We make collaborative robot arms and sell them through dealers who fit out coffee bars. They ask for a six-axis arm with a gripper that handles portafilters at an espresso machine.

1. Payload of 5 kg at the tool flange, gripper included, at 922 mm reach.
2. It takes a portafilter by its handle (25 to 35 mm thick, up to 1 kg filled), twists it out of the machine, turns it over and puts it back. Positions repeat within ±0.1 mm.
3. Every axis turns through at least 280° and reaches 180°/s.
4. It works beside staff without a fence and stops on contact. No cable runs outside the arm between base and tool flange.
5. When power is cut, the arm stays where it is and the gripper keeps its hold.
6. IP54, 0 to 45 °C.
7. At most 27 kg with the gripper and whatever fixes it to the counter.
8. Our stands take four M8 bolts on a 132 mm circle and two 8 mm dowels. On plain counters we drill only two M10 anchors, 176 mm apart. The base stays inside a 230 mm circle.
9. Tool face to ISO 9409-1-50-4-M6, beside an eight-pin M12 socket that gives 24 V at 1.5 A.
10. Our control box gives 48 V for the motors (270 W without end), a separate 48 V for controls (1 A), and CAN. Its stop button cuts both supplies.
11. Dealers change the supply cable and the wrist with hand tools.
12. 2,000 a year, at a middle price: cost counts, but not ahead of accuracy.
13. We are a machining and assembly shop. Tools that we pay for must open with straight pulls. Assembly is hand work at benches, so a faulty joint must show itself before it goes into an arm.

## Design

**What a stretched arm asks of its shoulder**

The worst case is the arm held level. I split the reach into 425 mm of upper arm, 395 mm of forearm and 102 mm of wrist, which makes 922 mm to the last axis. With the wrist tilted, the flange itself can stand 963 mm out, so the payload alone asks 5 × 9.81 × 0.963 = 47 N m of the shoulder. With the links I estimate 120 N m there and 55 at the elbow, to be confirmed once parts are weighed. At the first wrist axis the flange is at most √(102² + 100²) = 143 mm away. That is 7 N m of payload and about 4.6 N m of wrist and gripper.

One joint size throughout would save tools. But the large joint's gear, bearing, motor and brake weigh 1.6 kg more than the small one's. Three of them in the wrist would add 1.6 × 9.81 × (0.82 + 0.82 + 0.92) = 40 N m at the shoulder, past what I can hold continuously. Six sizes would mean six sets of tools. I take two: 112 mm across for base, shoulder and elbow, 80 mm for the wrist.

**One hollow drive, built on the bench**

One arcminute of gear play is 0.27 mm at 922 mm, so an ordinary planetary gear is out. I use strain wave gears of 100:1. The large motor gives 1.75 N m; at 75 % efficiency that is 130 N m at the joint, under the gear's 140 N m mean limit. The controller caps peaks at 150 N m, where the gear bears 204. The small joints are rated at 16 N m, with peaks of 28 against 37. At 3,000 rpm each joint turns at 180°/s. One crossed roller bearing per joint carries the tilting load; a spaced pair would lengthen every joint.

Cables outside the links are ruled out, so everything is built round a tube: 15 mm bore in the large joints, 10 mm in the small. From seam to cap come output flange, bearing, gear, motor, brake, encoders and drive board. The tube turns with the output and carries a magnet ring to the rear, where one read head serves both motor and output. The output encoder's 20 bits resolve 922 × 2π / 2²⁰ = 0.006 mm at full reach.

The spring-applied brakes act on the motor shaft: 1.8 × 100 = 180 N m at a large joint and 35 N m at a small one, before friction helps.

The whole drive is a cartridge that runs on the bench before it meets a housing. Output flanges, cable tubes and motor shafts are turned from C45 steel, the last two with tracks for their lip seals. Motor cases and encoder carriers are die cast and then turned on their seats. Gears, bearings, motors, brakes and encoders are bought.

**Links that share their tools**

Each housing is a barrel with a branch at right angles. Three straight cores, from the front, the rear and the branch, can form it, so it can be die cast, with about 1° of draft. The same large housing serves three times in an arm, and so does the small one: 6,000 a year from each die.

A one-piece cast upper arm would need a big die of its own. Instead an aluminium tube, 88.9 × 5 mm, joins two standard housings through turned flanges, bonded and screwed. ABS collars hide the screws.

The forearm has to turn 90° out of the elbow's axis, and wires must pass round that corner. No straight core leaves a curved hollow, so this one piece is sand cast round a core. An 80 mm tube carries on to the wrist. It is bonded and pinned at the elbow, but only screwed at the wrist, so that the wrist comes off.

The foot is die cast for the stands' bolt pattern. For plain counters it stands on a 10 mm steel plate with two ears for the anchors. If the arm tips across the line of the anchors with 150 N m, the plate's edge is 76 mm away, so each anchor takes under 150 / 0.076 / 2 = 990 N.

**Holding the handle**

A pneumatic gripper would need air at the counter and a hose through six joints. I use a 24 V gear motor with a brake. Its pinion, 20 mm on the pitch circle, drives two opposed racks, so the jaws stay centred. From 2.8 N m each jaw gets 2.8 / 0.010 / 2 = 140 N, less friction.

Nitrile pads with 120° grooves hold the handle at two places, spread over 93 mm, which keeps it from tilting. Fully closed, the grooves would grip 21 mm. A 35 mm handle touches the finger pads 8.75 mm off centre, and their grooves reach 9 mm, so that is about the limit. Open, the pads leave 61 mm.

**Wires that twist**

Loose fine-stranded wires run from board to board, gripped at both ends with the joint at mid-range. At ±175° the base's 180 mm run twists by 970° per metre and the tool's 105 mm run by 1,670. That last run will wear first, so its life is to be tested, and the run made longer if it breaks early. The motor supply and CAN go all the way; the second supply, for brakes and controls, ends at the last joint. No motor can feed it, so once it is cut all six joint brakes close. A 3 A fuse at the elbow protects the thinner wrist wires. In the foot, the supply cable ends in a plug pair.

**Building and mending it**

The drive is built, greased and run with its own board, which then comes off to let the housing pass. The drive is then screwed to the link that takes its output flange, through notches in the bearing's rim, and the finished harness is threaded through its tube. Housing and drive meet on a guide pin and are screwed together from the cap's end; the same board follows. The arm grows upward from the foot, and the caps close before the gripper goes on. To change a wrist, a dealer opens one cap, unplugs the harness and takes out five screws. The supply cable is reached from under the unbolted foot, without opening a joint.

**Against the brief**

- Payload and reach: the 922 mm are met, and so is the wrist's load, 11.6 N m against 16. At the shoulder 120 against 130 is too close for an estimate: the parts must be weighed, and the motor run warm at that load. The roller bearings' tilting load is still to be checked. But 120 is above the large gear's 87 N m life rating at 2,000 rpm, so long work at full stretch costs gear life. How much must be worked out for a bar's daily moves, and a larger gear fitted if too little is left. And 5 kg is a flange load. With 4 kg in the fingers, 325 mm from the first wrist axis, that axis sees 4 × 9.81 × 0.325 + 4.6 = 17 N m, which it may do only briefly.
- Portafilter: a 1 kg one, its weight near the bowl and some 450 mm from that axis, asks 1 × 9.81 × 0.45 + 4.6 = 9 N m of the 16. The last axis has 350° to turn it over. Handles of 25 to 35 mm are met, though at 35 the finger pads have only 0.25 mm to spare; made 24 mm wide instead of 20, they would have 2.25 mm. Twisting it out of the machine is to be tested.
- Repeatability: to be tested.
- Travel: met in the joints; the elbow has the least, 320°. Over a wide counter, though, the arm meets the counter after some 210° at the shoulder; for 280° that axis must stand 382 mm up, not 162, which the buyer has to decide. Speed: all joints are geared for 180°/s, but lifting at full stretch the shoulder would draw 120 × 3.14 / 0.75 = 500 W. That is more than the 270 W that the box gives without end, so the box must give 500 W in short moves, which is to be asked of the buyer and then tested. The controller alone limits travel. There are no hard stops to save the wires if it fails. Each joint must get them before release.
- Contact: to be tested. I sense it from motor current, without torque sensors, so gear friction blurs light touches. At full stretch 180°/s moves the flange at 0.963 × 3.14 = 3 m/s, so the controller caps the speed of both tool and elbow, at the cost of slower serving. The cap is set before release, at what keeps measured blows and squeezes within ISO/TS 15066. If friction still hides a squeeze, the joints need torque sensors.
- Cables inside up to the flange: met. Only the gripper's short cable loops outside, from the socket in the flange's side.
- Holding without power: met in the arm, with 180 N m of brake against 120 and 35 against 17. The gripper's brake is to be tested.
- IP54: the arm has gaskets, lip seals and felt wipers, to be tested. The gripper misses it, because its rack channels are open. Before release the head must be closed all round and sealed where the jaws come out; that widens it and costs some grip, which is to be measured. The model still has the open head.
- 0 to 45 °C: to be tested.
- Mass: 24.5 kg estimated against 27, to be weighed.
- Base: met, 202 mm over the ears against 230, with the given bolts, dowels and anchors.
- Tool face: met, with four M6 on 50 mm, a 31.5 mm recess and a 6 mm pin hole. Socket: laid out for 1.5 A, to be tested.
- Supplies: 5.6 A × 48 V = 269 W and 0.7 A budgeted; to be tested, since the first has no margin.
- Dealer service: met for the supply cable. The wrist is to be tested, since its harness has to be led past the drive by hand.
- Straight-pull tools: met, by three straight cores in the housings and a split core box for the bend. Bench-proved joints: met. A drive's board joins it for good only in the arm, where a faulty one would show too late. So each board first runs its drive on the bench, and the two stay a pair, for a little more bench time.
- Price: not costed. The six gears and bearings are where I expect the money to go.

design.py (build123d, millimetres) builds the pieces and their assembly, and ends with product, the parts list, where each made piece names the folder of its shop programs. Its other words: bodies: what moves as one, the first standing still; joins: how the copies of a body hold; joints: a tree, each at 0 in the pose drawn; stops: copies that meet at the end of a range; couples: gears, screws, belts and cables; order: each copy with the way it comes from, and how far; show: about six seconds of the product at work; stands: false if it is held, hung or bolted down; mounted: what a wall, door or bench holds; yearly: how many are made in a year; spec: the ratings, loads, sizes and flows of such a product; drives: what moves each axis; tools: tool points with their payload; harnesses: wires and cables with their ends, holds and runs, cut to length; tolerances: datums, sizes and fits that matter, by piece. Part 1 of 3:

FILE: design.py
"""Six-axis collaborative arm, 5 kg at 922 mm, with a parallel gripper for a portafilter."""

import math
from dataclasses import dataclass
from functools import cache

from build123d import *


# ---------------------------------------------------------------- axes and pose
UPPER_ARM, FOREARM = 425, 395
POSE = (-110, -70, 92, -22, 33, 0)  # J1 to J6, from the controller's zero
LIMITS = ((-175, 175), (-265, 85), (-160, 160), (-265, 85), (-175, 175), (-175, 175))
RATIO = 100

# ---------------------------------------------------------------- general sizes
SEAM = 0.4  # running gap between two links
RECESS = 2  # a link's register for an output flange
PLAY, FLANGE_PLAY = 0.03, 0.08  # come off the pilots, and off the large flanges
SQUEEZE = 0.3  # on the diameter of rubber and felt rings
BOND, FLATS_PLAY = 0.05, 0.12  # play of a bonded seat, and across its flats
LAP_PLAY = 0.1  # play of a spigot that is bonded into a bored tube
LEAD_IN = 0.4
DRAFT = 1
STOCK = 0.4  # on the machined faces of die castings
BOARD = 1.6
DOWEL_D, DOWEL_L, GUIDE_PIN_L = 3, 8, 16
MARK_D, MARK_L = 1.5, 4  # zero marks at the seams
PITCH = {2: 0.4, 2.5: 0.45, 3: 0.5, 4: 0.7, 5: 0.8, 6: 1, 8: 1.25, 10: 1, 12: 1}  # M10 and M12 are fine
CORE = {2: 1.6, 2.5: 2.05, 3: 2.5, 4: 3.3, 5: 4.2, 6: 5, 8: 6.8, 10: 9, 12: 11}
CLEAR = {2: 2.4, 2.5: 2.9, 3: 3.4, 4: 4.5, 5: 5.5, 6: 6.6, 8: 9, 10: 11}
CAP_HEAD = {2: (3.8, 1.5), 2.5: (4.5, 2), 3: (5.5, 2.5), 4: (7, 3), 5: (8.5, 4), 6: (10, 5), 8: (13, 6)}  # ISO 4762: head, key


class Large:
    """J1 to J3. z runs from the seam to the cap, +x toward the housing's branch."""

    name = "Large"
    d, length, branch_z, branch_l, wall, blend = 112, 133, 76, 62, 2.6, 4
    ring_id, ring_t, cap_circle, cap_m, rib_r = 93, 3.5, 102, 3, 3.6
    # the bulkhead that the drive is screwed to
    bulkhead_d, bulkhead_top, mount_circle, mount_pin = 88.6, 28.5, 95.5, 13
    mount_angles = (22, 57, 90, 123, 158, 202, 237, 270, 303, 338)  # between the ribs and the bearing's notches
    # output flange and cable tube
    flange_d, flange_top, flange_circle, flange_m = 106, 6, 96.5, 4
    tube_d, tube_bore, steady_d, bundle_d = 18, 15, 23, 3.6  # 6703
    # crossed roller bearing
    bearing_d, bearing_top, race_d, race_top, seal_d, notch_angle = 104, 22.5, 76, 21.5, 84, 0
    # strain wave gear of size 25
    cup_d, boss_d, boss_z, boss_top, boss_circle, boss_n, boss_m = 63, 40, 10.5, 14, 30, 8, 6
    spline_d, spline_pilot, spline_z, spline_top, spline_circle, spline_n = 85, 67, 34.5, 44.5, 75, 12
    # motor and its case
    case_d, shield_top, case_top, case_floor, post_circle, post_m = 88, 52.5, 89.5, 5, 81.5, 3
    stator_d, rotor_d, rotor_bore, stack_z, stack_l, end_turn = 76, 48, 30, 57.5, 22, 4
    shaft_d, shaft_seal_d, ball_d, ball_w, ball_ring = 25, 32, 37, 7, 28.8  # 6805
    # brake, encoders and board
    brake_d, brake_l, brake_circle, magnet_l, disc_d = 63, 15, 56, 7.5, 49
    encoder_d, board_d, board_flat, board_notch, board_circle, board_hole = 46, 98, 43, 9.5, 80, 13


class Small:
    """J4 to J6, laid out as the large joint."""

    name = "Small"
    d, length, branch_z, branch_l, wall, blend = 80, 95, 54, 48, 2.5, 4
    ring_id, ring_t, cap_circle, cap_m, rib_r = 65, 3, 72.5, 2, 3.2
    # the bulkhead that the drive is screwed to
    bulkhead_d, bulkhead_top, mount_circle, mount_pin = 60.6, 21.5, 66, 2
    mount_angles = (33, 74, 110, 147, 182, 213, 254, 290, 327)
    # output flange and cable tube
    flange_d, flange_top, flange_circle, flange_m = 74, 4.5, 66, 3
    tube_d, tube_bore, steady_d, bundle_d = 13, 10, 18, 2.7  # 6701
    # crossed roller bearing
    bearing_d, bearing_top, race_d, race_top, seal_d, notch_angle = 72, 16, 44, 13, 51, 20
    # strain wave gear of size 17
    cup_d, boss_d, boss_z, boss_top, boss_circle, boss_n, boss_m = 43, 28, 12, 14, 22, 10, 3
    spline_d, spline_pilot, spline_z, spline_top, spline_circle, spline_n = 60, 48, 21, 27, 54, 8
    # motor and its case
    case_d, shield_top, case_top, case_floor, post_circle, post_m = 60, 33.5, 55, 4, 55, 2.5
    stator_d, rotor_d, rotor_bore, stack_z, stack_l, end_turn = 50, 30, 22, 37, 10, 2.7
    shaft_d, shaft_seal_d, ball_d, ball_w, ball_ring = 20, 26, 27, 4, 22.4  # 6704
    # brake, encoders and board
    brake_d, brake_l, brake_circle, magnet_l, disc_d = 46, 12, 40, 6, 34
    encoder_d, board_d, board_flat, board_notch, board_circle, board_hole = 36, 71, 31, 8.7, 53, 10


# sizes that both joints share
FLANGE_N, NOTCH_SWING, CASE_WALL, PILOT, WAVE_GAP = 10, 2, 2.6, 1.5, 1
SEAL_W, SHAFT_SEAL_W, STEADY_W, BUSH_L = 3, 4, 4, 5
CORNER_ANGLES, LEG_ANGLES = (45, 135, 225, 311), (0, 110, 250)  # uneven, so that case, carrier, read head and board fit one way only
LEG_W, LEG_L = 6.4, 10
# heights over the brake: the seats of both encoder rings, their tracks, the read head's seat, the legs' ends, the carrier's back
MOTOR_RING_H, OUTPUT_RING_H, TRACK_H, READER_H, LEG_H, CARRIER_H = 0.8, 3, 5, 7.5, 9, 11
GASKET, GASKET_SHEET, CAP_WALL, REBATE, REBATE_W = 1, 1.5, 2, 1.5, 0.8  # the gasket as squeezed and as cut
CLIP_WALL, CLIP_JAW = 1, 1.5
HEAT_PAD, HEAT_PAD_AT = (40, 14, 4), (-2, -22.5)  # as cut; it lies under the large board's bridge

# ---------------------------------------------------------------- base
PLATE_D, PLATE_T, EAR_R, EAR_D = 152, 10, 88, 26
FOOT_D, FOOT_H, FOOT_RIM, FOOT_CONE, FOOT_WALL, FOOT_DECK = 149, 76, 19, 62, 4, 6
BOLT_CIRCLE, POCKET_Z, POCKET_R, POCKET_ANGLE = 132, 21.5, 8.3, 100
CABLE_D, CABLE_Z, EARTH_ANGLE = 10, 7.5, 21
SADDLE_R, SADDLE_PITCH, SADDLE_BITE, STUD_R, STUD_Z = 58, 22, 0.8, 60, 12
TIE_POST_R, TIE_POST_D, TIE_POST_Z = 32, 6, 32

# ---------------------------------------------------------------- arms
ARM_TUBE_D, ARM_TUBE_WALL = 88.9, 5  # wall
TUBE_FLANGE_TOP, TUBE_SEAT_D, TUBE_LAP, TUBE_SCREW_Z = 3, 80, 35, 9
TUBE_NECK_D, TUBE_NECK_L = 87, 4  # room for the heads of the flange's screws
ARM_TUBE_L = UPPER_ARM - 2 * (Large.branch_l + TUBE_FLANGE_TOP)
COLLAR_H, COLLAR_WALL, COLLAR_GAP = 16, 2.5, 0.7
FORE_TUBE_D, FORE_TUBE_WALL, FORE_SEAT_D, FORE_LAP = 80, 4, 74, 26.5  # wall, seat and lap
FORE_SCREW_Z, FORE_PIN_D, FORE_PIN_L = 13, 5, 8
BEND_X, BEND_NECK, BEND_FULLNESS = 74, 8, 2.25  # a fullness of 2 is an ellipse
BEND_WALL, BEND_FLANGE = 4.5, 12
FORE_TUBE_L = FOREARM - BEND_X - Small.branch_l
FORE_SPIGOT_D = FORE_SEAT_D - LAP_PLAY

# ---------------------------------------------------------------- tool end; depths from the seam of J6
TOOL_BASE, LIGHT_H, LIGHT_WALL, TOOL_BODY, TOOL_FACE, SOCKET_Z = 13, 4, 2, 40, 46, 26
ISO_RIM, ISO_RECESS, ISO_CIRCLE = 63, 31.5, 50  # ISO 9409-1-50-4-M6
TOOL_POCKET_D, TOOL_FLOOR, TOOL_ROOM_D, TOOL_ROOM, TOOL_CIRCLE, WINDOW_W = 58, 6, 54, 32.5, 70, 20
ROUND_BOARD_D, ROUND_BOARD_CIRCLE, SPACER_L, LIGHT_FREE = 50, 42, 5, 4.8

# ---------------------------------------------------------------- gripper; z from the tool flange, the jaws run along x
BAND_D, BAND_H, BAND_BORE, BAND_FLOOR, LUG_W, LUG_TOP, LUG_SEAT = 68, 11, 61, 4, 18, 19, 19.5
BAND_SCREWS = ((0, 7.5), (90, 14.5), (180, 7.5), (270, 7.5))  # angle, z; the upper one is in the lug, so the body fits one way only
BODY_ROWS = ((BAND_H, 63, 70), (90, 65, 73), (102, 69.6, 80.6), (114, 70, 81))  # z, over flats, over corners
HEAD_Z, HEAD_W, HEAD_D = BODY_ROWS[-1]
BODY_WALL, WEB_Z, GLAND_Z, PANEL_X, PANEL_Z = 3, 24, 42, 30.5, 60
TOP_PANEL_Y, TOP_SCREW_Z, TOP_SCREW_PITCH = 31, 85, 18
HEAD_H, HEAD_FLOOR, HEAD_CIRCLE, COVER_T = 12, 4, 72.5, 3
MODULE, TEETH, STROKE, PINION_BORE = 1, 20, 25, 8
RACK_X, RACK_Y, RACK_GAPS = (-33, 22), (9, 21), range(-10, 3)
TONGUE_X, TONGUE_Y, TONGUE_TOP, STOP_X, SLIDE_PLAY = (4, 14), (11.5, 19.5), 150, -28.5, 0.05
GEARMOTOR_D, GEARMOTOR_L, GEARMOTOR_PILOT, GEARMOTOR_CIRCLE = 36, 76, 20, 28
BLOCK_X, BLOCK_H, BLOCK_Z, NEST_W, NEST_X, NEST_Z = (4, 22), 43, (130, 192), 35, 16, 157
FINGER_T, FINGER_H, FINGER_KNEE, FINGER_R, FINGER_SWEEP = 8, 14, 230, 60, 28
NEST_PAD_Z, FINGER_PAD_Z, NEST_PAD_W, FINGER_PAD_W = (161, 191), (194, 254), 24, 20
VEE_X, VEE_ANGLE = 12, 120  # root and angle of the groove in which both pads of a jaw hold the handle

# ---------------------------------------------------------------- plugs, from pin 1 on
POWER_PINS, BUS_PINS = ("GND", "+48V"), ("+48V_SAFE", "CANH", "CANL")
MOTOR_PINS, BRAKE_PINS, THERMISTOR_PINS = ("PHASE_U", "PHASE_V", "PHASE_W"), ("+48V_SAFE", "BRAKE"), ("T_MOTOR", "GND")
ENCODER_PINS = ("+3V3", "GND", "ENC_CLK", "ENC_DATA", "CS_MOTOR", "CS_OUTPUT")
SOCKET_PINS, BUTTON_PINS = ("+24V", "GND", "RS485_A", "RS485_B", "DI1", "DI2", "DO1", "DO2"), ("BUTTON", "GND")
GRIPPER_PINS, GEARMOTOR_PINS = SOCKET_PINS[:4], ("MOTOR_A", "MOTOR_B", "+24V", "BRAKE", "+3V3", "GND", "ENC_A", "ENC_B")

UP = (Align.CENTER, Align.CENTER, Align.MIN)
DOWN = (Align.CENTER, Align.CENTER, Align.MAX)


# ================================================================ sketches and holes
def polar(r, angle):
    return r * math.cos(math.radians(angle)), r * math.sin(math.radians(angle))


def circle_of(d, n, start=0):
    return [polar(d / 2, start + 360 * k / n) for k in range(n)]


def on_circle(d, angles):
    return [polar(d / 2, angle) for angle in angles]


def at_points(points, z):
    return [Pos(x, y, z) for x, y in points]


def lean(height, angle=DRAFT):
    return height * math.tan(math.radians(angle))


def top(z):
    return Plane.XY.offset(z)


def under(z):
    return Plane((0, 0, z), x_dir=(1, 0, 0), z_dir=(0, 0, -1))


def side(r, angle, z):
    """A plane that looks outward from the z axis; its x runs along that axis."""
    return Plane((*polar(r, angle), z), x_dir=(0, 0, 1), z_dir=(*polar(1, angle), 0))


def chamfered(corners):
    """The points of an outline whose corners (u, v, size) are chamfered."""
    points = []
    for k, (u, v, *size) in enumerate(corners):
        if not size:
            points.append((u, v))
        for other in (corners[k - 1], corners[(k + 1) % len(corners)]) if size else ():
            share = size[0] / math.dist((u, v), other[:2])
            points.append((u + (other[0] - u) * share, v + (other[1] - v) * share))
    return points


def section(corners):
    """Half section (radius, z) of a round piece."""
    with BuildSketch(Plane.XZ) as sketch:
        with BuildLine():
            Polyline(*chamfered(corners), close=True)
        make_face()
    return sketch.sketch


def band(bore, d, z0, z1, edge=0):
    """Half section of a plain ring."""
    size = (edge,) if edge else ()
    return section([(bore / 2, z0, *size), (d / 2, z0, *size), (d / 2, z1, *size), (bore / 2, z1, *size)])


def wedges(z, circle, nose, angle, reach):
    """Four wedges on the diagonals that open outward, their round noses centred on a circle."""
    touch = Vector(*polar(nose, 90 + angle / 2))
    far = touch + Vector(*polar(reach, angle / 2))
    with BuildSketch() as one:
        with BuildLine():
            ThreePointArc((touch.X, -touch.Y), (-nose, 0), touch)
            Polyline(touch, far, (far.X, -far.Y), (touch.X, -touch.Y))
        make_face()
    with BuildSketch(top(z)) as four:
        with PolarLocations(circle / 2, 4, 45):
            add(one.sketch)
    return four.sketch


def tapered_wedges(circle, angle, reach, *levels):
    """Ribs or pockets on the diagonals, between two levels of z and nose radius."""
    low, high = (wedges(z, circle, nose, angle, reach).faces() for z, nose in levels)
    with BuildPart() as part:
        for face in low:
            loft([face, high.sort_by_distance(face.center())[0]], ruled=True)
    return part.part


@dataclass
class Holes:
    """Like holes in a face. Tapped ones have their major diameter d over the length of the thread."""

    face: Plane
    at: list
    d: float
    depth: float
    thread: float = 0
    reamed: bool = False
    counterbore: tuple = ()  # diameter, depth
    sink: float = 0  # diameter of a 90 degree countersink

    def places(self, lift=0):
        """Where the screws' heads bear."""
        seat = self.counterbore[1] if self.counterbore else 0
        return [self.face.location * Pos(x, y, lift - seat) for x, y in self.at]

    def cutter(self):
        r = (CORE[self.d] if self.thread else self.d) / 2
        with BuildPart() as tool:
            if self.reamed:
                Cylinder(r, self.depth, align=DOWN)
            r, depth = (r - 0.1, self.depth + 0.6) if self.reamed else (r, self.depth)
            revolve(section([(0, 0), (r, 0), (r, -depth), (0, -depth - lean(r, 31))]), Axis.Z)
            if self.thread:
                Cylinder(self.d / 2, self.thread, align=DOWN)
            if self.counterbore:
                Cylinder(self.counterbore[0] / 2, self.counterbore[1], align=DOWN)
            if self.sink:
                Cone(0, self.sink / 2, self.sink / 2, align=DOWN)
        return tool.part


def drill(*patterns):
    for holes in patterns:
        cutter = holes.cutter()
        with Locations(*[holes.face.location * Pos(x, y) for x, y in holes.at]):
            add(cutter, mode=Mode.SUBTRACT)


def tapped_through(face, at, m, thickness):
    return Holes(face, at, m, thickness + 0.3, thread=thickness)


def mark_points(d):
    return circle_of(d + 0.4, 2, 90)


def zero_marks(face, d):
    with Locations(*[face.location * Pos(x, y) for x, y in mark_points(d)]):
        Cylinder(MARK_D / 2, MARK_L, align=DOWN, mode=Mode.SUBTRACT)


def flange_points(j):
    return circle_of(j.flange_circle, FLANGE_N, 180 / FLANGE_N)


def dowel_hole(j, face, depth):
    return Holes(face, [(j.flange_circle / 2, 0)], DOWEL_D, depth, reamed=True)


def port_holes(j, face, through=0):
    """Threads and dowel hole in the face of a link that takes an output flange."""
    seat, m = face.offset(-RECESS), j.flange_m
    screws = tapped_through(seat, flange_points(j), m, through) if through else Holes(seat, flange_points(j), m, 15, thread=4 * m - 3)
    return screws, dowel_hole(j, seat, DOWEL_L / 2 + 0.5)


def cut_port(j, face, through=0):
    r = j.flange_d / 2
    with BuildPart(mode=Mode.PRIVATE) as register:
        revolve(section([(0, 0), (r + LEAD_IN, 0), (r, -LEAD_IN), (r, -RECESS), (0, -RECESS)]), Axis.Z)
    with Locations(face):
        add(register.part, mode=Mode.SUBTRACT)
    drill(*port_holes(j, face, through))
    zero_marks(face, j.d)


# ================================================================ joint housing, cap and ring
def branch_face(j):
    return side(j.branch_l, 0, j.branch_z)


@cache
def housing_skin(j):
    """Barrel and branch, blended, with stock on the three ends."""
    waist, over = 0.4, 20
    with BuildPart() as skin:
        with Locations((0, 0, j.branch_z)):
            Cylinder(j.d / 2, 2 * j.d, rotation=(0, 0, 180))
        with Locations(side(0, 0, j.branch_z)):
            Cone(j.d / 2 - waist, j.d / 2 + waist * over / j.branch_l, j.branch_l + over, align=UP)
        fillet([e for e in skin.edges() if e.geom_type not in (GeomType.LINE, GeomType.CIRCLE)], j.blend)
        for end in (under(SEAM), top(j.length), branch_face(j)):
            split(bisect_by=end.offset(STOCK), keep=Keep.BOTTOM)
    return skin.part


def front_bores(j):
    """Diameter and floor of the seats for wiper band and bearing, and of the drive's way through the bulkhead."""
    return (j.flange_d + 2, j.flange_top + 0.5), (j.bearing_d, j.bearing_top), (j.bulkhead_d, j.bulkhead_top)


@cache
def housing_front_room(j):
    corners, z = [(0, SEAM - STOCK)], SEAM - STOCK
    for (d, floor), stock in zip(front_bores(j), (-STOCK, -STOCK, STOCK)):
        r = d / 2 - STOCK + 0.1
        corners += [(r, z), (r - lean(floor - z, 1.5), floor + stock)]
        z = floor + stock
    with BuildPart() as room:
        revolve(section([*corners, (0, z)]), Axis.Z)
    return room.part


@cache
def housing_rear_room(j):
    """The motor's room, with four ribs that take the cap's screws."""
    floor, height, r = j.bulkhead_top + STOCK, j.length - j.bulkhead_top, j.d / 2 - j.wall
    with BuildPart() as room:
        with Locations((0, 0, floor)):
            Cone(r - lean(height), r, height, align=UP, rotation=(0, 0, 180))
        add(tapered_wedges(j.cap_circle, 8, 14, (floor - 1, j.rib_r + lean(height, 0.6)), (j.length + 1, j.rib_r)), mode=Mode.SUBTRACT)
    return room.part


@cache
def housing_branch_room(j):
    """The branch's passage, with a boss for each screw and for the dowel."""
    start = j.d / 5
    length, r = j.branch_l + STOCK - start, j.flange_d / 2 - STOCK
    with BuildPart() as bulkhead:
        Cylinder(j.d / 2 - 1.5, j.branch_z, align=UP, rotation=(0, 0, 180))
        split(bisect_by=Plane((j.branch_l, 0, j.bulkhead_top + STOCK), z_dir=(lean(1), 0, 1)), keep=Keep.BOTTOM)
    with BuildPart() as room:
        with Locations(side(start, 0, j.branch_z)):
            Cone(r - lean(length, 1.5), r, length, align=UP)
        with BuildSketch(side(start - 1, 0, j.branch_z)):
            for count, first, d in ((FLANGE_N, 180 / FLANGE_N, 2 * j.flange_m - 0.5), (1, 0, 2 * DOWEL_D - 0.5)):
                with PolarLocations(j.flange_circle / 2 + 4, count, first):
                    SlotCenterToCenter(8, d + 2 * lean(length))
        extrude(amount=length + 2, taper=DRAFT, mode=Mode.SUBTRACT)
        add(bulkhead.part, mode=Mode.SUBTRACT)
    return room.part


def cap_points(j):
    return circle_of(j.cap_circle, 4, 45)


def bulkhead_holes(j):
    """For the screws and the guide pin of the drive's roller bearing."""
    face, depth = top(j.bulkhead_top), j.bulkhead_top - j.bearing_top + 0.6
    return Holes(face, on_circle(j.mount_circle, j.mount_angles), CLEAR[j.flange_m], depth), Holes(face, on_circle(j.mount_circle, [j.mount_pin]), DOWEL_D + 0.2, depth)


def cap_threads(j):
    return Holes(top(j.length), cap_points(j), j.cap_m, 3 * j.cap_m + 1.5, thread=2 * j.cap_m + 1.5)


SEAT_RELIEF = 3  # the ribs end this far above the bulkhead


def head_seat_d(j):
    return j.mount_circle + CAP_HEAD[j.flange_m][0] + 0.5


def housing(j):
    with BuildPart() as part:
        add(housing_skin(j))
        for room in (housing_front_room(j), housing_rear_room(j), housing_branch_room(j)):
            add(room, mode=Mode.SUBTRACT)
        for end in (under(SEAM), top(j.length), branch_face(j)):
            split(bisect_by=end, keep=Keep.BOTTOM)
        mouth = SEAM
        for d, floor in front_bores(j):
            revolve(section([(0, mouth), (d / 2 + LEAD_IN, mouth), (d / 2, mouth + LEAD_IN), (d / 2, floor), (0, floor)]), Axis.Z, mode=Mode.SUBTRACT)
            mouth = floor
        with Locations((0, 0, j.bulkhead_top)):
            Cylinder(head_seat_d(j) / 2, SEAT_RELIEF, align=UP, mode=Mode.SUBTRACT)
        drill(*bulkhead_holes(j), cap_threads(j))
        zero_marks(under(SEAM), j.d)
        cut_port(j, branch_face(j))
    return part.part


def gasket_bore(j):
    return j.cap_circle - j.cap_m - 7


def cap_feet(j, more=0):
    """The ring stands on these round its screws, which leaves the gasket its height."""
    with BuildSketch() as sketch:
        with PolarLocations(j.cap_circle / 2 + 5, 4, 45):
            SlotCenterToCenter(10, CLEAR[j.cap_m] + 1.9 + more)
        Circle(j.d / 2, mode=Mode.INTERSECT)
    return sketch.sketch


def cap_gasket(j):
    with BuildPart() as part:
        with BuildSketch():
            Circle(j.d / 2 - 0.3)
            Circle(gasket_bore(j) / 2, mode=Mode.SUBTRACT)
            add(cap_feet(j, 0.1), mode=Mode.SUBTRACT)  # the screws stand outside the sealed room
        extrude(amount=GASKET_SHEET)
    return part.part


CAP_SEAT = 2  # depth of the ring's screw pockets


def cap_ring(j):
    r, bore, t = j.d / 2, j.ring_id / 2, j.ring_t
    head, hole = CAP_HEAD[j.cap_m][0] / 2 + 0.35, CLEAR[j.cap_m] / 2
    with BuildPart() as part:
        revolve(section([(bore + REBATE_W, 0), (r, 0), (r - lean(t, 2), t, 0.8), (bore + 0.05, t), (bore, REBATE), (bore + REBATE_W - 0.05, REBATE)]), Axis.Z)
        extrude(cap_feet(j), -GASKET)
        with Locations(*[(x, y, t) for x, y in cap_points(j)]):
            Cone(head, head + lean(CAP_SEAT, 2), CAP_SEAT, align=DOWN, mode=Mode.SUBTRACT)
            Cylinder(hole, t + GASKET, align=DOWN, mode=Mode.SUBTRACT)
    return part.part


def cap(j):
    r, t = j.ring_id / 2 - 0.15, j.ring_t
    with BuildPart() as part:
        revolve(section([(0, t - CAP_WALL), (r - 2, t - CAP_WALL), (r - 1, 0), (r + REBATE_W, 0), (r + REBATE_W - 0.05, REBATE), (r, REBATE), (r - 0.05, t), (0, t)]), Axis.Z)
    return part.part


# ================================================================ output side of a drive
def race_z(j):
    return j.flange_top - RECESS


def output_flange_section(j):
    r, race, seat = (j.flange_d - FLANGE_PLAY) / 2, (j.race_d + PLAY) / 2, j.tube_d / 2 + 1
    return [(seat, -RECESS, 0.3), (r, -RECESS, LEAD_IN), (r, j.flange_top, LEAD_IN), (race, j.flange_top, 0.3), (race, race_z(j)), (seat, race_z(j), 0.2)]


def boss_points(j):
    return circle_of(j.boss_circle, j.boss_n)


def output_flange_holes(j):
    t, m = j.flange_top + RECESS, j.flange_m
    return (Holes(top(j.flange_top), flange_points(j), CLEAR[m], t + 0.3, counterbore=(CAP_HEAD[m][0] + 0.5, m + 0.2)),
            tapped_through(top(race_z(j)), boss_points(j), j.boss_m, j.flange_top),
            dowel_hole(j, top(j.flange_top), t + 0.5))


def output_flange(j):
    with BuildPart() as part:
        revolve(section(output_flange_section(j)), Axis.Z)
        drill(*output_flange_holes(j))
    return part.part


def ring(bore, d, z0, z1, edge=0):
    with BuildPart() as part:
        revolve(band(bore, d, z0, z1, edge), Axis.Z)
    return part.part


def over_brake(j, height=0):
    return j.case_top + j.brake_l + height


def steady_z(j):
    return over_brake(j, TRACK_H + 0.5)


def stepped(start, seats, edge=0.2):
    """The outside of a shaft, through seats (diameter, z of the end)."""
    corners = [(seats[0][0] / 2, start, 0.3)]
    for (d, z), (then, _) in zip(seats, seats[1:]):
        if d != then:
            corners += [(d / 2, z), (then / 2, z, edge)] if then > d else [(d / 2, z, edge), (then / 2, z)]
    return [*corners, (seats[-1][0] / 2, seats[-1][1], 0.3)]


def cable_tube_seats(j):
    """From the front: press fit in the flange, collar, the seal's track, seat of encoder ring and steady bearing."""
    return [(j.tube_d + 2.04, race_z(j)), (j.tube_d + 3, race_z(j) + 2), (j.tube_d, over_brake(j, OUTPUT_RING_H)), (j.tube_d - 0.99, steady_z(j) + STEADY_W)]


def cable_tube_section(j):
    seats, bore = cable_tube_seats(j), j.tube_bore / 2
    return [*stepped(-RECESS, seats, 0.1), (bore, seats[-1][1], LEAD_IN), (bore, BUSH_L - RECESS), (bore + 1, BUSH_L - RECESS), (bore + 1, -RECESS, 0.3)]


def cable_tube(j):
    with BuildPart() as part:
        revolve(section(cable_tube_section(j)), Axis.Z)
    return part.part


def tube_bush(j):
    """It lies flush with the tube's bore, so that plugs pass."""
    r, seat = j.tube_bore / 2, (j.tube_bore + SQUEEZE) / 2 + 1
    with BuildPart() as part:
        revolve(section([(r, -BUSH_L), (seat, -BUSH_L, 0.3), (seat, 0), (r + 2, 0), (r + 2, 1), (r, 1, 0.8)]), Axis.Z)
    return part.part


def wiper_band(j):
    return ring(j.flange_d - FLANGE_PLAY - SQUEEZE, j.flange_d + 2 - BOND, 1, j.flange_top + 0.5)


def raceway(j, gap):
    """The row of crossed rollers, as it stands out of the inner ring."""
    r, z = j.race_d / 2 + gap, (j.flange_top + 0.5 + SEAL_W + j.race_top) / 2
    return [(r, z - 2.2), (r + 2.2, z), (r, z + 2.2)]


def flexspline_holes(j):
    return Holes(top(j.boss_top), boss_points(j), CLEAR[j.boss_m], j.boss_top)


def roller_inner_ring(j):
    """Where it is wide enough, its rim reaches up round the gear's cup."""
    bore, boss, room, floor = j.tube_d / 2 + 1.7, (j.boss_d + PLAY) / 2, j.cup_d / 2 + 1, j.boss_z + 1
    rim = [(room, j.race_top), (room, floor)] if j.race_top > floor else []
    with BuildPart() as part:
        revolve(section([(bore, race_z(j)), (j.race_d / 2, race_z(j), LEAD_IN), *raceway(j, 0), (j.race_d / 2, j.race_top), *rim, (boss, floor), (boss, j.boss_z), (bore, j.boss_z)]), Axis.Z)
        drill(flexspline_holes(j))
    return part.part


def spline_points(j):
    """The circular spline's screws, midway beside the diagonals, and its guide pin."""
    pitch = 360 / j.spline_n
    return circle_of(j.spline_circle, j.spline_n, 45 + pitch / 2), on_circle(j.spline_circle, [45 - pitch])


def roller_threads(j):
    m = j.flange_m
    return [Holes(top(z), points, m, 2.5 * m, thread=2.25 * m) for z, points in ((j.bearing_top, bulkhead_holes(j)[0].at), (j.spline_z, spline_points(j)[0]))]


def roller_pin_holes(j):
    return Holes(top(j.bearing_top), bulkhead_holes(j)[1].at, DOWEL_D, 9, reamed=True), Holes(top(j.spline_z), spline_points(j)[1], DOWEL_D, 5.5, reamed=True)


def roller_outer_ring(j):
    """Its neck carries the circular spline; the output flange's screws are driven through the notches in its rim."""
    z, bore, room, pilot, neck = j.flange_top + 0.5, j.race_d / 2 + 0.1, j.cup_d / 2 + 1, (j.spline_pilot + PLAY) / 2, j.spline_d / 2 - 0.5
    head = CAP_HEAD[j.flange_m][0] / 2 + 0.25
    with BuildPart() as part:
        revolve(section([(j.bearing_d / 2, z, LEAD_IN), (j.seal_d / 2, z), (j.seal_d / 2, z + SEAL_W), (bore, z + SEAL_W), *raceway(j, 0.1), (bore, j.race_top + 0.5),
                         (room, j.race_top + 0.5), (room, j.spline_z - 2), (pilot, j.spline_z - 2), (pilot, j.spline_z, 0.3), (neck, j.spline_z, 0.3), (neck, j.bearing_top),
                         (j.bearing_d / 2, j.bearing_top, LEAD_IN)]), Axis.Z)
        with BuildSketch():
            with PolarLocations(j.flange_circle / 2 + head, FLANGE_N, j.notch_angle):
                RectangleRounded(4 * head, 2 * head + lean(j.flange_circle, NOTCH_SWING), head)
        extrude(amount=j.bearing_top, mode=Mode.SUBTRACT)
        drill(*roller_threads(j), *roller_pin_holes(j))
    return part.part


def lip_seal(shaft, bore, width):
    """Its lip looks along +z, toward the grease."""
    lip, r = (shaft - SQUEEZE) / 2, (bore + SQUEEZE) / 2
    with BuildPart() as part:
        revolve(section([(lip + 0.8, 0), (r, 0), (r, width), (r - 1, width), (r - 1, 1), (lip + 1.4, 1), (lip + 0.8, width - 0.5), (lip, width - 0.5), (lip, width - 1)]), Axis.Z)
    return part.part


def flexspline(j):
    r, boss, bore, floor = j.cup_d / 2, j.boss_d / 2, j.tube_d / 2 + 1, j.boss_z + 1.4
    with BuildPart() as part:
        revolve(section([(bore, j.boss_z), (boss, j.boss_z, 0.3), (boss, floor), (r - 0.3, floor), (r - 0.3, j.spline_z), (r, j.spline_z), (r, j.spline_top - 0.5),
                         (r - 0.8, j.spline_top - 0.5), (r - 0.8, floor + 0.5), (boss, floor + 0.5), (boss, j.boss_top), (bore, j.boss_top)]), Axis.Z)
        drill(flexspline_holes(j))
    return part.part


def shield_z(j):
    return j.spline_top - PILOT


def circular_spline(j):
    """It has a pilot on either side, for the roller bearing and for the end shield."""
    with BuildPart() as part:
        revolve(band(j.cup_d + 1, j.spline_d, j.spline_z, shield_z(j), LEAD_IN), Axis.Z)
        revolve(band(j.cup_d + 0.1, j.spline_pilot, j.spline_z - PILOT, j.spline_top - 0.2, 0.3), Axis.Z)
        drill(*(Holes(top(shield_z(j)), points, d, j.spline_top - j.spline_z) for points, d in zip(spline_points(j), (CLEAR[j.flange_m], DOWEL_D + 0.2))))
    return part.part


def shaft_bore(j):
    return j.tube_d + 2


def across_flats(j):
    return j.shaft_d - 2


def hub_flats(j, z, play=0):
    """What the two flats take off a hub's seat on the motor shaft; they drive the cam and the brake's hub."""
    with BuildSketch(top(z)) as sketch:
        Circle(j.shaft_d / 2 + 0.5)
        Rectangle(across_flats(j) - play, 2 * j.shaft_d, mode=Mode.SUBTRACT)
    return sketch.sketch


def wave_generator(j):
    """The cam with the thin ball bearing round it; its hub reaches forward for the seal on the cable tube."""
    bore, r, nose, z0, z1 = (j.shaft_d - 1) / 2, j.cup_d / 2 - 0.85, j.spline_z - SEAL_W, j.spline_z, j.spline_top - 0.7
    with BuildPart() as part:
        revolve(section([(bore, nose, 0.3), (bore + 2, nose, 0.3), (bore + 2, z0), (r, z0, 0.3), (r, z1, 0.3), (bore, z1)]), Axis.Z)
        extrude(hub_flats(j, z0), z1 - z0)
        for z in (z0, z1 - 1):
            revolve(band(1.6 * r, 1.85 * r, z, z + 1), Axis.Z, mode=Mode.SUBTRACT)
    return part.part


# ================================================================ motor side of a drive
def ball_levels(j):
    """z of the front and of the rear rotor bearing."""
    return j.spline_top + SHAFT_SEAL_W + 1, j.case_top - WAVE_GAP - j.ball_w


def case_z(j):
    return j.shield_top - PILOT


def end_shield_section(j):
    """It shuts the gear's grease room, and holds the shaft seal and the front bearing."""
    r, spline, case, seal, ball = j.case_d / 2, (j.spline_pilot + PLAY) / 2, (j.stator_d + BOND - PLAY) / 2, j.shaft_seal_d / 2, (j.ball_d + PLAY) / 2
    seat = ball_levels(j)[0]
    return [(seal, j.spline_top, LEAD_IN), (spline, j.spline_top), (spline, shield_z(j), 0.3), (r, shield_z(j), 0.3), (r, case_z(j), 0.3), (case, case_z(j)), (case, j.shield_top, LEAD_IN),
            (ball + 2, j.shield_top), (ball + 2, seat + j.ball_w, 0.3), (ball, seat + j.ball_w, LEAD_IN), (ball, seat), (seal - 0.7, seat), (seal - 0.7, seat - 1), (seal, seat - 1)]


def end_shield_holes(j):
    """The circular spline's screws and guide pin, and the threads for the motor case."""
    (screws, pin), m, t = spline_points(j), j.flange_m, j.shield_top - shield_z(j)
    return (Holes(top(j.shield_top), screws, CLEAR[m], t + 0.3, counterbore=(CAP_HEAD[m][0] + 1, PILOT + m + 0.3)), Holes(top(j.shield_top), pin, DOWEL_D + 0.2, t + 0.3),
            tapped_through(top(case_z(j)), post_points(j), j.post_m, t - PILOT))


def end_shield(j):
    with BuildPart() as part:
        revolve(section(end_shield_section(j)), Axis.Z)
        drill(*end_shield_holes(j))
    return part.part


def post_points(j):
    return on_circle(j.post_circle, CORNER_ANGLES)


def leg_points(j):
    return on_circle(j.brake_d + 7, LEG_ANGLES)


def carrier_pilot(j):
    return j.brake_d + 1.5


CASE_DRAFT = 0.8


def case_outline(j, z):
    """The stator's sleeve with its four posts, at its wide end."""
    r = j.stator_d / 2 + CASE_WALL + 0.4
    with BuildSketch(top(z)) as sketch:
        Circle(r)
        with Locations(*post_points(j)):
            Circle((j.case_d - j.post_circle) / 2)
        fillet([v for v in sketch.vertices() if abs(math.hypot(v.X, v.Y) - r) < 1e-3 and abs(v.Y) > 1], 1.5)
    return sketch.sketch


def motor_case_section(j):
    """What the lathe leaves: the seats of stator, rear bearing, brake and encoder carrier."""
    stator, ball, brake, pilot = (j.stator_d + BOND) / 2, j.ball_d / 2, j.brake_d / 2 + 0.3, carrier_pilot(j) / 2
    stack, hub, legs = j.stack_z + j.stack_l, ball_levels(j)[1], over_brake(j, LEG_H)
    return [(j.d / 2, case_z(j)), (stator, case_z(j), LEAD_IN), (stator, stack), (stator - 1.6, stack), (stator - 1.6, hub), (ball, hub, LEAD_IN), (ball, j.case_top, 0.3),
            (brake, j.case_top), (brake, legs - 2), (pilot, legs - 2), (pilot, legs, 0.3), (j.d / 2, legs)]


@cache
def motor_case_casting(j):
    """A cup for the stator, with three legs that reach past the brake."""
    z0, z1, floor, hub = case_z(j) - STOCK, j.case_top + STOCK, j.case_top - j.case_floor, ball_levels(j)[1] - STOCK
    stator, ball, end = j.stator_d / 2 - 0.3, j.ball_d / 2 - 0.3, over_brake(j, LEG_H) + STOCK
    with BuildPart() as leg:
        for z, more in ((z0, lean(end - z0, CASE_DRAFT)), (end, 0)):
            with BuildSketch(top(z)):
                RectangleRounded(LEG_W + 2 * more, LEG_L + 2 * more, 2.8 + more)
        loft(ruled=True)
    with BuildPart() as casting:
        extrude(case_outline(j, z0), z1 - z0, taper=CASE_DRAFT)
        with Locations(*[Rot(0, 0, angle) * Pos((j.brake_d + LEG_W) / 2, 0) for angle in LEG_ANGLES]):
            add(leg.part)
        revolve(section([(0, z0), (stator, z0), (stator - lean(floor - z0, 1.6), floor, 0.8), (ball + 3, floor), (ball + 2.6, hub), (ball, hub), (ball - 0.3, z1), (0, z1)]),
                Axis.Z, mode=Mode.SUBTRACT)
    return casting.part


def motor_case_holes(j):
    """The screws that hold the case, the brake and the encoder carrier."""
    m = j.post_m
    return (Holes(top(j.case_top + STOCK), post_points(j), m + 0.3, j.case_top + STOCK - case_z(j), counterbore=(CAP_HEAD[m][0] + 1.5, j.case_floor + STOCK - 1)),
            tapped_through(top(j.case_top), circle_of(j.brake_circle, 3), m, j.case_floor),
            Holes(top(over_brake(j, LEG_H)), leg_points(j), m, 9, thread=7.5))


def lead_slot_z(j):
    return j.stack_z + j.stack_l - 0.5


def lead_slot(j):
    """The motor's leads leave the case here; it passes their plug."""
    with BuildSketch(top(lead_slot_z(j))) as sketch:
        with Locations((-j.brake_d / 2 - 10, 0)):
            SlotOverall(31, 13)
    return sketch.sketch


def motor_case(j):
    with BuildPart() as part:
        add(motor_case_casting(j))
        revolve(section(motor_case_section(j)), Axis.Z, mode=Mode.INTERSECT)
        extrude(lead_slot(j), j.length, mode=Mode.SUBTRACT)
        drill(*motor_case_holes(j))
    return part.part


def brake_hub_z(j):
    return j.case_top + j.magnet_l / 2


def motor_shaft_seats(j):
    """From the front: wave generator, seal and bearing, shoulder, rotor, collar, shoulder, bearing, brake hub, encoder ring."""
    front, rear = ball_levels(j)
    hub, journal, shoulder, stack = j.shaft_d - 1 - PLAY, j.shaft_d + 0.01, min(j.ball_ring - 0.4, j.rotor_bore - BOND), j.stack_z + j.stack_l
    return [(hub, j.spline_top - 0.7), (journal, front + j.ball_w), (shoulder, j.stack_z), (j.rotor_bore - BOND, stack), (j.rotor_bore + 2, rear - 1),
            (shoulder, rear), (journal, brake_hub_z(j)), (hub, over_brake(j, MOTOR_RING_H)), (j.shaft_d - 2.5 - BOND, over_brake(j, MOTOR_RING_H + 1.5))]


def motor_shaft_section(j):
    seats, bore = motor_shaft_seats(j), shaft_bore(j) / 2
    return [(bore, j.spline_z), *stepped(j.spline_z, seats), (bore, seats[-1][1])]


def motor_shaft(j):
    with BuildPart() as part:
        revolve(section(motor_shaft_section(j)), Axis.Z)
        extrude(hub_flats(j, motor_shaft_seats(j)[0][1], FLATS_PLAY), -j.length, mode=Mode.SUBTRACT)
        extrude(hub_flats(j, brake_hub_z(j), FLATS_PLAY), j.length, mode=Mode.SUBTRACT)
    return part.part


def stator(j):
    with BuildPart() as part:
        revolve(band(j.rotor_d + 1, j.stator_d, j.stack_z, j.stack_z + j.stack_l, 0.3), Axis.Z)
        revolve(band(j.rotor_d + 3, j.stator_d - 4, j.stack_z - j.end_turn, j.stack_z + j.stack_l + j.end_turn, 1), Axis.Z)
    return part.part


def rotor(j):
    return ring(j.rotor_bore, j.rotor_d, j.stack_z, j.stack_z + j.stack_l, 0.3)


def rotor_bearing(j):
    """Bore, inner ring, outside and width."""
    return j.shaft_d, j.ball_ring, j.ball_d, j.ball_w


def steady_bearing(j):
    return j.tube_d - 1, j.tube_d + 1, j.steady_d, STEADY_W


def ball_track(r, width):
    z = width / 2
    return [(r, 0), (r, z - 1), (r + 1, z), (r, z + 1), (r, width)]


def ball_inner_ring(bore, inner, _, width):
    with BuildPart() as part:
        revolve(section([(bore / 2, 0, 0.2), *ball_track(inner / 2, width), (bore / 2, width, 0.2)]), Axis.Z)
    return part.part


def ball_outer_ring(_, inner, d, width):
    with BuildPart() as part:
        revolve(section([(d / 2, 0, 0.2), *ball_track(inner / 2 + 0.05, width), (d / 2, width, 0.2)]), Axis.Z)
    return part.part


def wave_washer(j):
    """Between the rear bearing and the brake; drawn flat, at its fitted height"""
    return ring(j.ball_d - 3.5, j.ball_d - 0.4, j.case_top - WAVE_GAP, j.case_top)


def brake_holes(j):
    return Holes(top(over_brake(j)), motor_case_holes(j)[1].at, CLEAR[j.post_m], j.brake_l, counterbore=(CAP_HEAD[j.post_m][0] + 0.7, j.brake_l - j.magnet_l))


def brake_gap(j):
    """z of the armature's face and of the pressure plate's."""
    third = (j.brake_l - j.magnet_l) / 3
    return over_brake(j, -2 * third), over_brake(j, -third)


def brake(j):
    armature, plate = brake_gap(j)
    with BuildPart() as part:
        revolve(band(j.shaft_d + 2, j.brake_d, j.case_top, j.case_top + 2), Axis.Z)
        revolve(band(j.shaft_d + 7, j.brake_d, j.case_top, armature), Axis.Z)
        with Locations(*[(x, y, armature) for x, y in circle_of(j.brake_circle, 3, 60)]):
            Cylinder(2.2, plate - armature, align=UP)
        revolve(band(j.shaft_d + 7, j.brake_d, plate, over_brake(j)), Axis.Z)
        drill(brake_holes(j))
    return part.part


def hub_square(j, z, play=0):
    with BuildSketch(top(z)) as sketch:
        Circle((j.shaft_d + 5 + play) / 2)
        Rectangle(j.shaft_d + 2 + play, j.shaft_d + 2 + play, mode=Mode.INTERSECT)
    return sketch.sketch


def brake_hub(j):
    z, length = brake_hub_z(j), over_brake(j) - brake_hub_z(j)
    with BuildPart() as part:
        extrude(hub_square(j, z), length)
        Cylinder((j.shaft_d - 1) / 2, j.length, align=UP, mode=Mode.SUBTRACT)
        extrude(hub_flats(j, z), length)
    return part.part


def brake_disc(j):
    """It slides on the hub's square, so that the armature clamps it against the pressure plate."""
    armature, plate = brake_gap(j)
    with BuildPart() as part:
        revolve(band(j.shaft_d, j.disc_d, armature + 0.1, plate - 0.1), Axis.Z)
        extrude(hub_square(j, armature, FLATS_PLAY), j.brake_l, mode=Mode.SUBTRACT)
    return part.part


def motor_encoder_ring(j):
    bore, r, z, track = (j.shaft_d - 2.5) / 2, j.encoder_d / 2, over_brake(j, MOTOR_RING_H), over_brake(j, TRACK_H)
    with BuildPart() as part:
        revolve(section([(bore, z), (r, z), (r, track), (r - 3, track), (r - 3, z + 1.5), (bore, z + 1.5)]), Axis.Z)
    return part.part


def output_encoder_ring(j):
    """Its hub lies between the cable tube's shoulder and the steady bearing."""
    bore, z = j.tube_d - 1 + BOND, over_brake(j, OUTPUT_RING_H)
    with BuildPart() as part:
        revolve(band(bore, j.encoder_d - 8, z, over_brake(j, TRACK_H)), Axis.Z)
        revolve(band(bore, j.tube_d + 0.6, z, steady_z(j)), Axis.Z)
    return part.part


def reader_holes(j):
    return Holes(under(over_brake(j, READER_H - 1)), on_circle(j.brake_d - 5, LEG_ANGLES), 2.2, 1.3)


def encoder_reader(j):
    """A ring board that the carrier's hub centres, with a sensor over each magnet track and its leads at the edge."""
    z = over_brake(j, READER_H - 1)
    with BuildPart() as part:
        revolve(band(j.steady_d + 3 + FLANGE_PLAY, j.brake_d, z, z + 1), Axis.Z)
        with Locations((0, j.encoder_d / 2 - 1.5, z), (0, 5.5 - j.encoder_d / 2, z)):
            Box(3, 3, 0.5, align=DOWN)
        with Locations((2 - j.brake_d / 2, 0, z)):
            Box(4, 8, 3, align=DOWN)
        drill(reader_holes(j))
    return part.part


def board_z(j):
    return over_brake(j, CARRIER_H + j.post_m + 0.5)


def board_points(j):
    return on_circle(j.board_circle, CORNER_ANGLES)


def encoder_carrier_section(j):
    bore, pilot = j.steady_d / 2, (carrier_pilot(j) - PLAY) / 2
    hub, reader, legs = steady_z(j) + 0.5, over_brake(j, READER_H), over_brake(j, LEG_H)
    return [(bore, board_z(j)), (bore, hub, LEAD_IN), (bore + 1.5, hub, 0.3), (bore + 1.5, reader), (pilot, reader, 0.3), (pilot, legs), (j.d / 2, legs), (j.d / 2, board_z(j))]


@cache
def encoder_carrier_casting(j):
    """A plate with the steady bearing's hub, four bosses for the board, and a flat that the leads pass."""
    bore, pilot, back = j.steady_d / 2 - 0.3, carrier_pilot(j) / 2 + STOCK, over_brake(j, CARRIER_H)
    hub, reader, legs = (z - STOCK for z in (steady_z(j) + 0.5, over_brake(j, READER_H), over_brake(j, LEG_H)))
    with BuildPart() as casting:
        with BuildSketch(top(legs)):
            Circle(j.case_d / 2 - 0.3)
            with Locations((-pilot - 0.6, 0)):
                Rectangle(j.d, j.d, align=(Align.MAX, Align.CENTER), mode=Mode.SUBTRACT)
        extrude(amount=back - legs, taper=3)
        revolve(section([(0, hub), (bore + 2.1, hub), (bore + 2.3, reader), (pilot, reader), (pilot + 0.1, legs), (0, legs)]), Axis.Z)
        with Locations(*at_points(board_points(j), back)):
            Cone(j.post_m + 0.4, j.post_m + 0.2, board_z(j) + STOCK - back, align=UP)
        revolve(section([(0, hub), (bore, hub), (bore - 0.3, back), (0, back)]), Axis.Z, mode=Mode.SUBTRACT)
    return casting.part


def encoder_carrier_holes(j):
    """Its own screws, the board's and the read head's."""
    back, m = over_brake(j, CARRIER_H), j.post_m
    return (Holes(top(back), leg_points(j), CLEAR[m], CARRIER_H - LEG_H + 0.3), tapped_through(top(board_z(j)), board_points(j), m, board_z(j) - over_brake(j, LEG_H)),
            tapped_through(under(over_brake(j, READER_H)), reader_holes(j).at, 2, CARRIER_H - READER_H))


def encoder_carrier(j):
    with BuildPart() as part:
        add(encoder_carrier_casting(j))
        revolve(section(encoder_carrier_section(j)), Axis.Z, mode=Mode.INTERSECT)
        drill(*encoder_carrier_holes(j))
    return part.part


def make_heat_pad():
    with BuildPart() as part:
        Box(*HEAT_PAD, align=UP)
    return part.part


def drive_board(j):
    with BuildPart() as part:
        with BuildSketch():
            Circle(j.board_d / 2)
            Rectangle(2 * j.board_flat, j.board_d + 2, mode=Mode.INTERSECT)
            with PolarLocations(j.cap_circle / 2 + 5, 4, 45):
                Circle(j.board_notch, mode=Mode.SUBTRACT)
            Circle(j.board_hole / 2, mode=Mode.SUBTRACT)
            with Locations(*board_points(j)):
                Circle(j.post_m / 2 + 0.15, mode=Mode.SUBTRACT)
        extrude(amount=BOARD)
    return part.part


def grommet(j):
    """It is slit, and goes round the wires once their plugs are through the board; drawn without the slit"""
    bore, r = j.bundle_d / 2, j.board_hole / 2
    with BuildPart() as part:
        revolve(section([(bore, -1, 0.5), (r + 1, -1), (r + 1, 0), (r, 0), (r, BOARD), (r + 1, BOARD), (r + 1, BOARD + 1), (bore, BOARD + 1, 0.5)]), Axis.Z)
    return part.part


def clip_x(j):
    return j.board_flat + CLIP_WALL + j.bundle_d / 2 + 0.6


def edge_clip(j):
    """It grips the board's edge, and the wires that come up from the branch."""
    r = j.bundle_d / 2 + CLIP_WALL
    with BuildPart() as part:
        with BuildSketch(top(-CLIP_WALL)):
            with Locations((clip_x(j), 0)):
                Circle(r)
                Rectangle(clip_x(j) - j.board_flat + CLIP_JAW, 2 * r, align=(Align.MAX, Align.CENTER))
                Circle(j.bundle_d / 2, mode=Mode.SUBTRACT)
                Rectangle(r, 0.4, align=(Align.MIN, Align.CENTER), mode=Mode.SUBTRACT)
        extrude(amount=BOARD + 2 * CLIP_WALL)
        Box(2 * j.board_flat, 4 * r, BOARD, align=UP, mode=Mode.SUBTRACT)
    return part.part


# ================================================================ the made pieces of both joints
def make_large_housing():
    return housing(Large)


def make_small_housing():
    return housing(Small)


def make_large_cap_gasket():
    return cap_gasket(Large)


def make_small_cap_gasket():
    return cap_gasket(Small)


def make_large_cap_ring():
    return cap_ring(Large)


def make_small_cap_ring():
    return cap_ring(Small)


def make_large_cap():
    return cap(Large)


def make_small_cap():
    return cap(Small)


def make_large_output_flange():
    return output_flange(Large)


def make_small_output_flange():
    return output_flange(Small)


def make_large_cable_tube():
    return cable_tube(Large)


def make_small_cable_tube():
    return cable_tube(Small)


def make_large_motor_case():
    return motor_case(Large)


def make_small_motor_case():
    return motor_case(Small)


def make_large_end_shield():
    return end_shield(Large)


def make_small_end_shield():
    return end_shield(Small)


def make_large_motor_shaft():
    return motor_shaft(Large)


def make_small_motor_shaft():
    return motor_shaft(Small)


def make_large_encoder_carrier():
    return encoder_carrier(Large)


def make_small_encoder_carrier():
    return encoder_carrier(Small)


def make_large_drive_board():
    return drive_board(Large)


def make_small_drive_board():
    return drive_board(Small)


# ================================================================ base
def plate_holes():
    return (tapped_through(top(PLATE_T), circle_of(BOLT_CIRCLE, 4, 45), 8, PLATE_T),
            Holes(top(PLATE_T), circle_of(BOLT_CIRCLE, 2, 90), 8, PLATE_T + 0.5, reamed=True))


EAR_POINTS = circle_of(2 * EAR_R, 2, -45)


def plate_outline():
    with BuildSketch() as sketch:
        Circle(PLATE_D / 2)
        SlotCenterToCenter(2 * EAR_R, EAR_D, rotation=-45)
        fillet([v for v in sketch.vertices() if abs(math.hypot(v.X, v.Y) - PLATE_D / 2) < 1e-3 and abs(v.Y) > 1], 8)
        with Locations(*EAR_POINTS):
            Circle(CLEAR[10] / 2, mode=Mode.SUBTRACT)
    return sketch.sketch


def make_base_plate():
    with BuildPart() as part:
        extrude(plate_outline(), PLATE_T)
        drill(*plate_holes())
    return part.part


FOOT_THREAD = 10  # length through the deck and the bosses under it
DECK_Z = FOOT_H - RECESS - FOOT_DECK


@cache
def foot_skin():
    r, neck, high = FOOT_D / 2, Large.d / 2, FOOT_H + STOCK
    with BuildPart() as skin:
        revolve(section([(0, -STOCK), (r, -STOCK), (r - lean(FOOT_RIM, 1.5), FOOT_RIM), (neck + lean(FOOT_H - FOOT_CONE), FOOT_CONE), (neck, high),
                         (neck - 3.4, high), (neck - 3.6, high - RECESS), (25.4, high - RECESS), (25, DECK_Z), (0, DECK_Z)]), Axis.Z)
        fillet(skin.edges().filter_by(GeomType.CIRCLE).filter_by_position(Axis.Z, FOOT_CONE - 1, FOOT_CONE + 1), 15)
        add(tapered_wedges(BOLT_CIRCLE, POCKET_ANGLE, 34, (POCKET_Z, POCKET_R), (DECK_Z, POCKET_R + lean(DECK_Z - POCKET_Z))), mode=Mode.SUBTRACT)
    return skin.part

@cache
def foot_room():
    """The hollow under the foot and the cable's notch, less pocket walls, bosses, the post for a cable tie and the bridge of the cable clamp."""
    r, neck, floor = FOOT_D / 2 - FOOT_WALL, Large.d / 2 - FOOT_WALL, POCKET_Z - 6
    with BuildPart() as room:
        hollow = revolve(section([(0, -STOCK), (r, -STOCK), (r - 0.6, FOOT_RIM - 1), (neck + 0.3, FOOT_CONE - 1), (neck, DECK_Z), (0, DECK_Z)]), Axis.Z)
        add(tapered_wedges(BOLT_CIRCLE, POCKET_ANGLE, 34, (floor, POCKET_R + 3.2), (DECK_Z + 1, POCKET_R + 4.2)), mode=Mode.SUBTRACT)
        for z, d, points in ((-1, 16, circle_of(BOLT_CIRCLE, 4, 45)), (-1, 13, circle_of(BOLT_CIRCLE, 2, 90)), (STUD_Z, 8, [(-STUD_R, 0)]), (TIE_POST_Z, TIE_POST_D, [(-TIE_POST_R, 0)]),
                             (2, 7, [polar(r - 0.5, EARTH_ANGLE)]), (FOOT_H - RECESS - FOOT_THREAD, 8.5, [*flange_points(Large), (Large.flange_circle / 2, 0)])):
            with Locations(*[(x, y, z) for x, y in points]):
                Cone(d / 2, d / 2 + lean(50, 1.5), 50, align=UP, mode=Mode.SUBTRACT)
        for points, d, height in ((circle_of(BOLT_CIRCLE, 4, 45), 8.2, POCKET_Z), (circle_of(BOLT_CIRCLE, 2, 90), 7, 40)):
            with Locations(*[(x, y, -STOCK) for x, y in points]):
                Cone(d / 2, d / 2 - lean(height, 1.6), height + STOCK, align=UP)
        add(hollow, mode=Mode.INTERSECT)
        with BuildSketch(top(FOOT_CONE)):
            with Locations((SADDLE_R, 0)):
                SlotCenterToCenter(SADDLE_PITCH, 5.6 + 2 * lean(FOOT_CONE - CABLE_Z), rotation=90)
        extrude(amount=CABLE_Z - FOOT_CONE, taper=DRAFT, mode=Mode.SUBTRACT)
        with BuildSketch(Plane.YZ.offset(SADDLE_R - 6)):
            with BuildLine():
                half = CABLE_D / 2
                ThreePointArc((-half, CABLE_Z + 0.2), (0, CABLE_Z + half), (half, CABLE_Z + 0.2))
                Polyline((half, CABLE_Z + 0.2), (half + 0.4, -STOCK), (-half - 0.4, -STOCK), (-half, CABLE_Z + 0.2))
            make_face()
        extrude(amount=FOOT_D / 2 - SADDLE_R + 8)
        split(bisect_by=Plane((FOOT_D / 2 + 1, 0, 0), z_dir=(1, 0, lean(1, 4))), keep=Keep.BOTTOM)
    return room.part


def foot_holes():
    """Bolts, dowels, the cable clamp's screws and the earth stud from below; the earth screw from the side."""
    return (Holes(under(0), circle_of(BOLT_CIRCLE, 4, 45), CLEAR[8], POCKET_Z + 0.3),
            Holes(under(0), circle_of(BOLT_CIRCLE, 2, 90), 8, 9, reamed=True),
            Holes(under(CABLE_Z), [(SADDLE_R, way * SADDLE_PITCH / 2) for way in (1, -1)], 3, 10, thread=8),
            Holes(under(STUD_Z), [(-STUD_R, 0)], 4, 11, thread=9),
            Holes(side(FOOT_D / 2, EARTH_ANGLE, 8), [(0, 0)], 4, 10, thread=10, counterbore=(10, 0.7)))


def dowel_slot():
    """The second dowel only keeps the foot from turning"""
    with BuildSketch() as sketch:
        with Locations((0, -BOLT_CIRCLE / 2)):
            SlotOverall(9, 8 + PLAY, rotation=90)
    return sketch.sketch


def make_foot():
    with BuildPart() as part:
        add(foot_skin())
        add(foot_room(), mode=Mode.SUBTRACT)
        for end in (under(0), top(FOOT_H)):
            split(bisect_by=end, keep=Keep.BOTTOM)
        cut_port(Large, top(FOOT_H), FOOT_THREAD)
        drill(*foot_holes())
        extrude(dowel_slot(), foot_holes()[1].depth, mode=Mode.SUBTRACT)
    return part.part


def make_cable_saddle():
    r = CABLE_D / 2
    with BuildPart() as part:
        Box(7, SADDLE_PITCH + 7, 1.2, align=DOWN)
        Cylinder(r + 1.2, 7, rotation=(0, 90, 0))
        split(bisect_by=top(0), keep=Keep.BOTTOM)
        with Locations((0, 0, SADDLE_BITE)):
            Cylinder(r, 7, rotation=(0, 90, 0), mode=Mode.SUBTRACT)
        with GridLocations(0, SADDLE_PITCH, 1, 2):
            Hole(CLEAR[3] / 2)
    return part.part


def make_notch_seal():
    """Foam that shuts the notch under the cable; drawn at its free width and its squeezed height"""
    with BuildPart() as part:
        with BuildSketch(Plane.YZ.offset(FOOT_D / 2 - FOOT_WALL - 2)):
            Rectangle(CABLE_D + 1.8, CABLE_Z - 1, align=(Align.CENTER, Align.MIN))
            with Locations((0, CABLE_Z)):
                Circle(CABLE_D / 2, mode=Mode.SUBTRACT)
        extrude(amount=FOOT_WALL)
    return part.part


# ================================================================ upper arm
TUBE_SPIGOT_D = TUBE_SEAT_D - LAP_PLAY
TUBE_SCREW_ANGLES = range(36, 360, 72)


def tube_flange_section():
    r, spigot, end = (Large.flange_d - FLANGE_PLAY) / 2, TUBE_SPIGOT_D / 2, TUBE_FLANGE_TOP + TUBE_LAP
    return [(34, -RECESS, 1), (r, -RECESS, LEAD_IN), (r, TUBE_FLANGE_TOP, LEAD_IN), (spigot, TUBE_FLANGE_TOP), (spigot, end, 1), (34, end, 1)]


def tube_flange_holes():
    face, t = top(TUBE_FLANGE_TOP), TUBE_FLANGE_TOP + RECESS
    return (Holes(face, flange_points(Large), CLEAR[4], t + 0.3), dowel_hole(Large, face, t + 0.5),
            *(tapped_through(side(TUBE_SPIGOT_D / 2, a, TUBE_FLANGE_TOP + TUBE_SCREW_Z), [(0, 0)], 4, 6.2) for a in TUBE_SCREW_ANGLES))


def make_tube_flange():
    with BuildPart() as part:
        revolve(section(tube_flange_section()), Axis.Z)
        drill(*tube_flange_holes())
    return part.part


def arm_tube_holes():
    return [Holes(side(ARM_TUBE_D / 2, a, z), [(0, 0)], CLEAR[4], ARM_TUBE_WALL + 1, sink=9.6) for z in (TUBE_SCREW_Z, ARM_TUBE_L - TUBE_SCREW_Z) for a in TUBE_SCREW_ANGLES]


def bored_ends(d, wall, length, seat, lap):
    """The inside of a tube whose ends are bored for spigots, from its far end back."""
    raw, depth = d / 2 - wall, lap + 1
    return [(seat / 2, length, 0.5), (seat / 2, length - depth), (raw, length - depth), (raw, depth), (seat / 2, depth), (seat / 2, 0, 0.5)]


def arm_tube_section():
    r, neck, end = ARM_TUBE_D / 2, TUBE_NECK_D / 2, ARM_TUBE_L
    return [(neck, 0), (neck, TUBE_NECK_L), (r, TUBE_NECK_L), (r, end - TUBE_NECK_L), (neck, end - TUBE_NECK_L), (neck, end),
            *bored_ends(ARM_TUBE_D, ARM_TUBE_WALL, end, TUBE_SEAT_D, TUBE_LAP)]


def make_upper_arm_tube():
    with BuildPart() as part:
        revolve(section(arm_tube_section()), Axis.Z)
        drill(*arm_tube_holes())
    return part.part
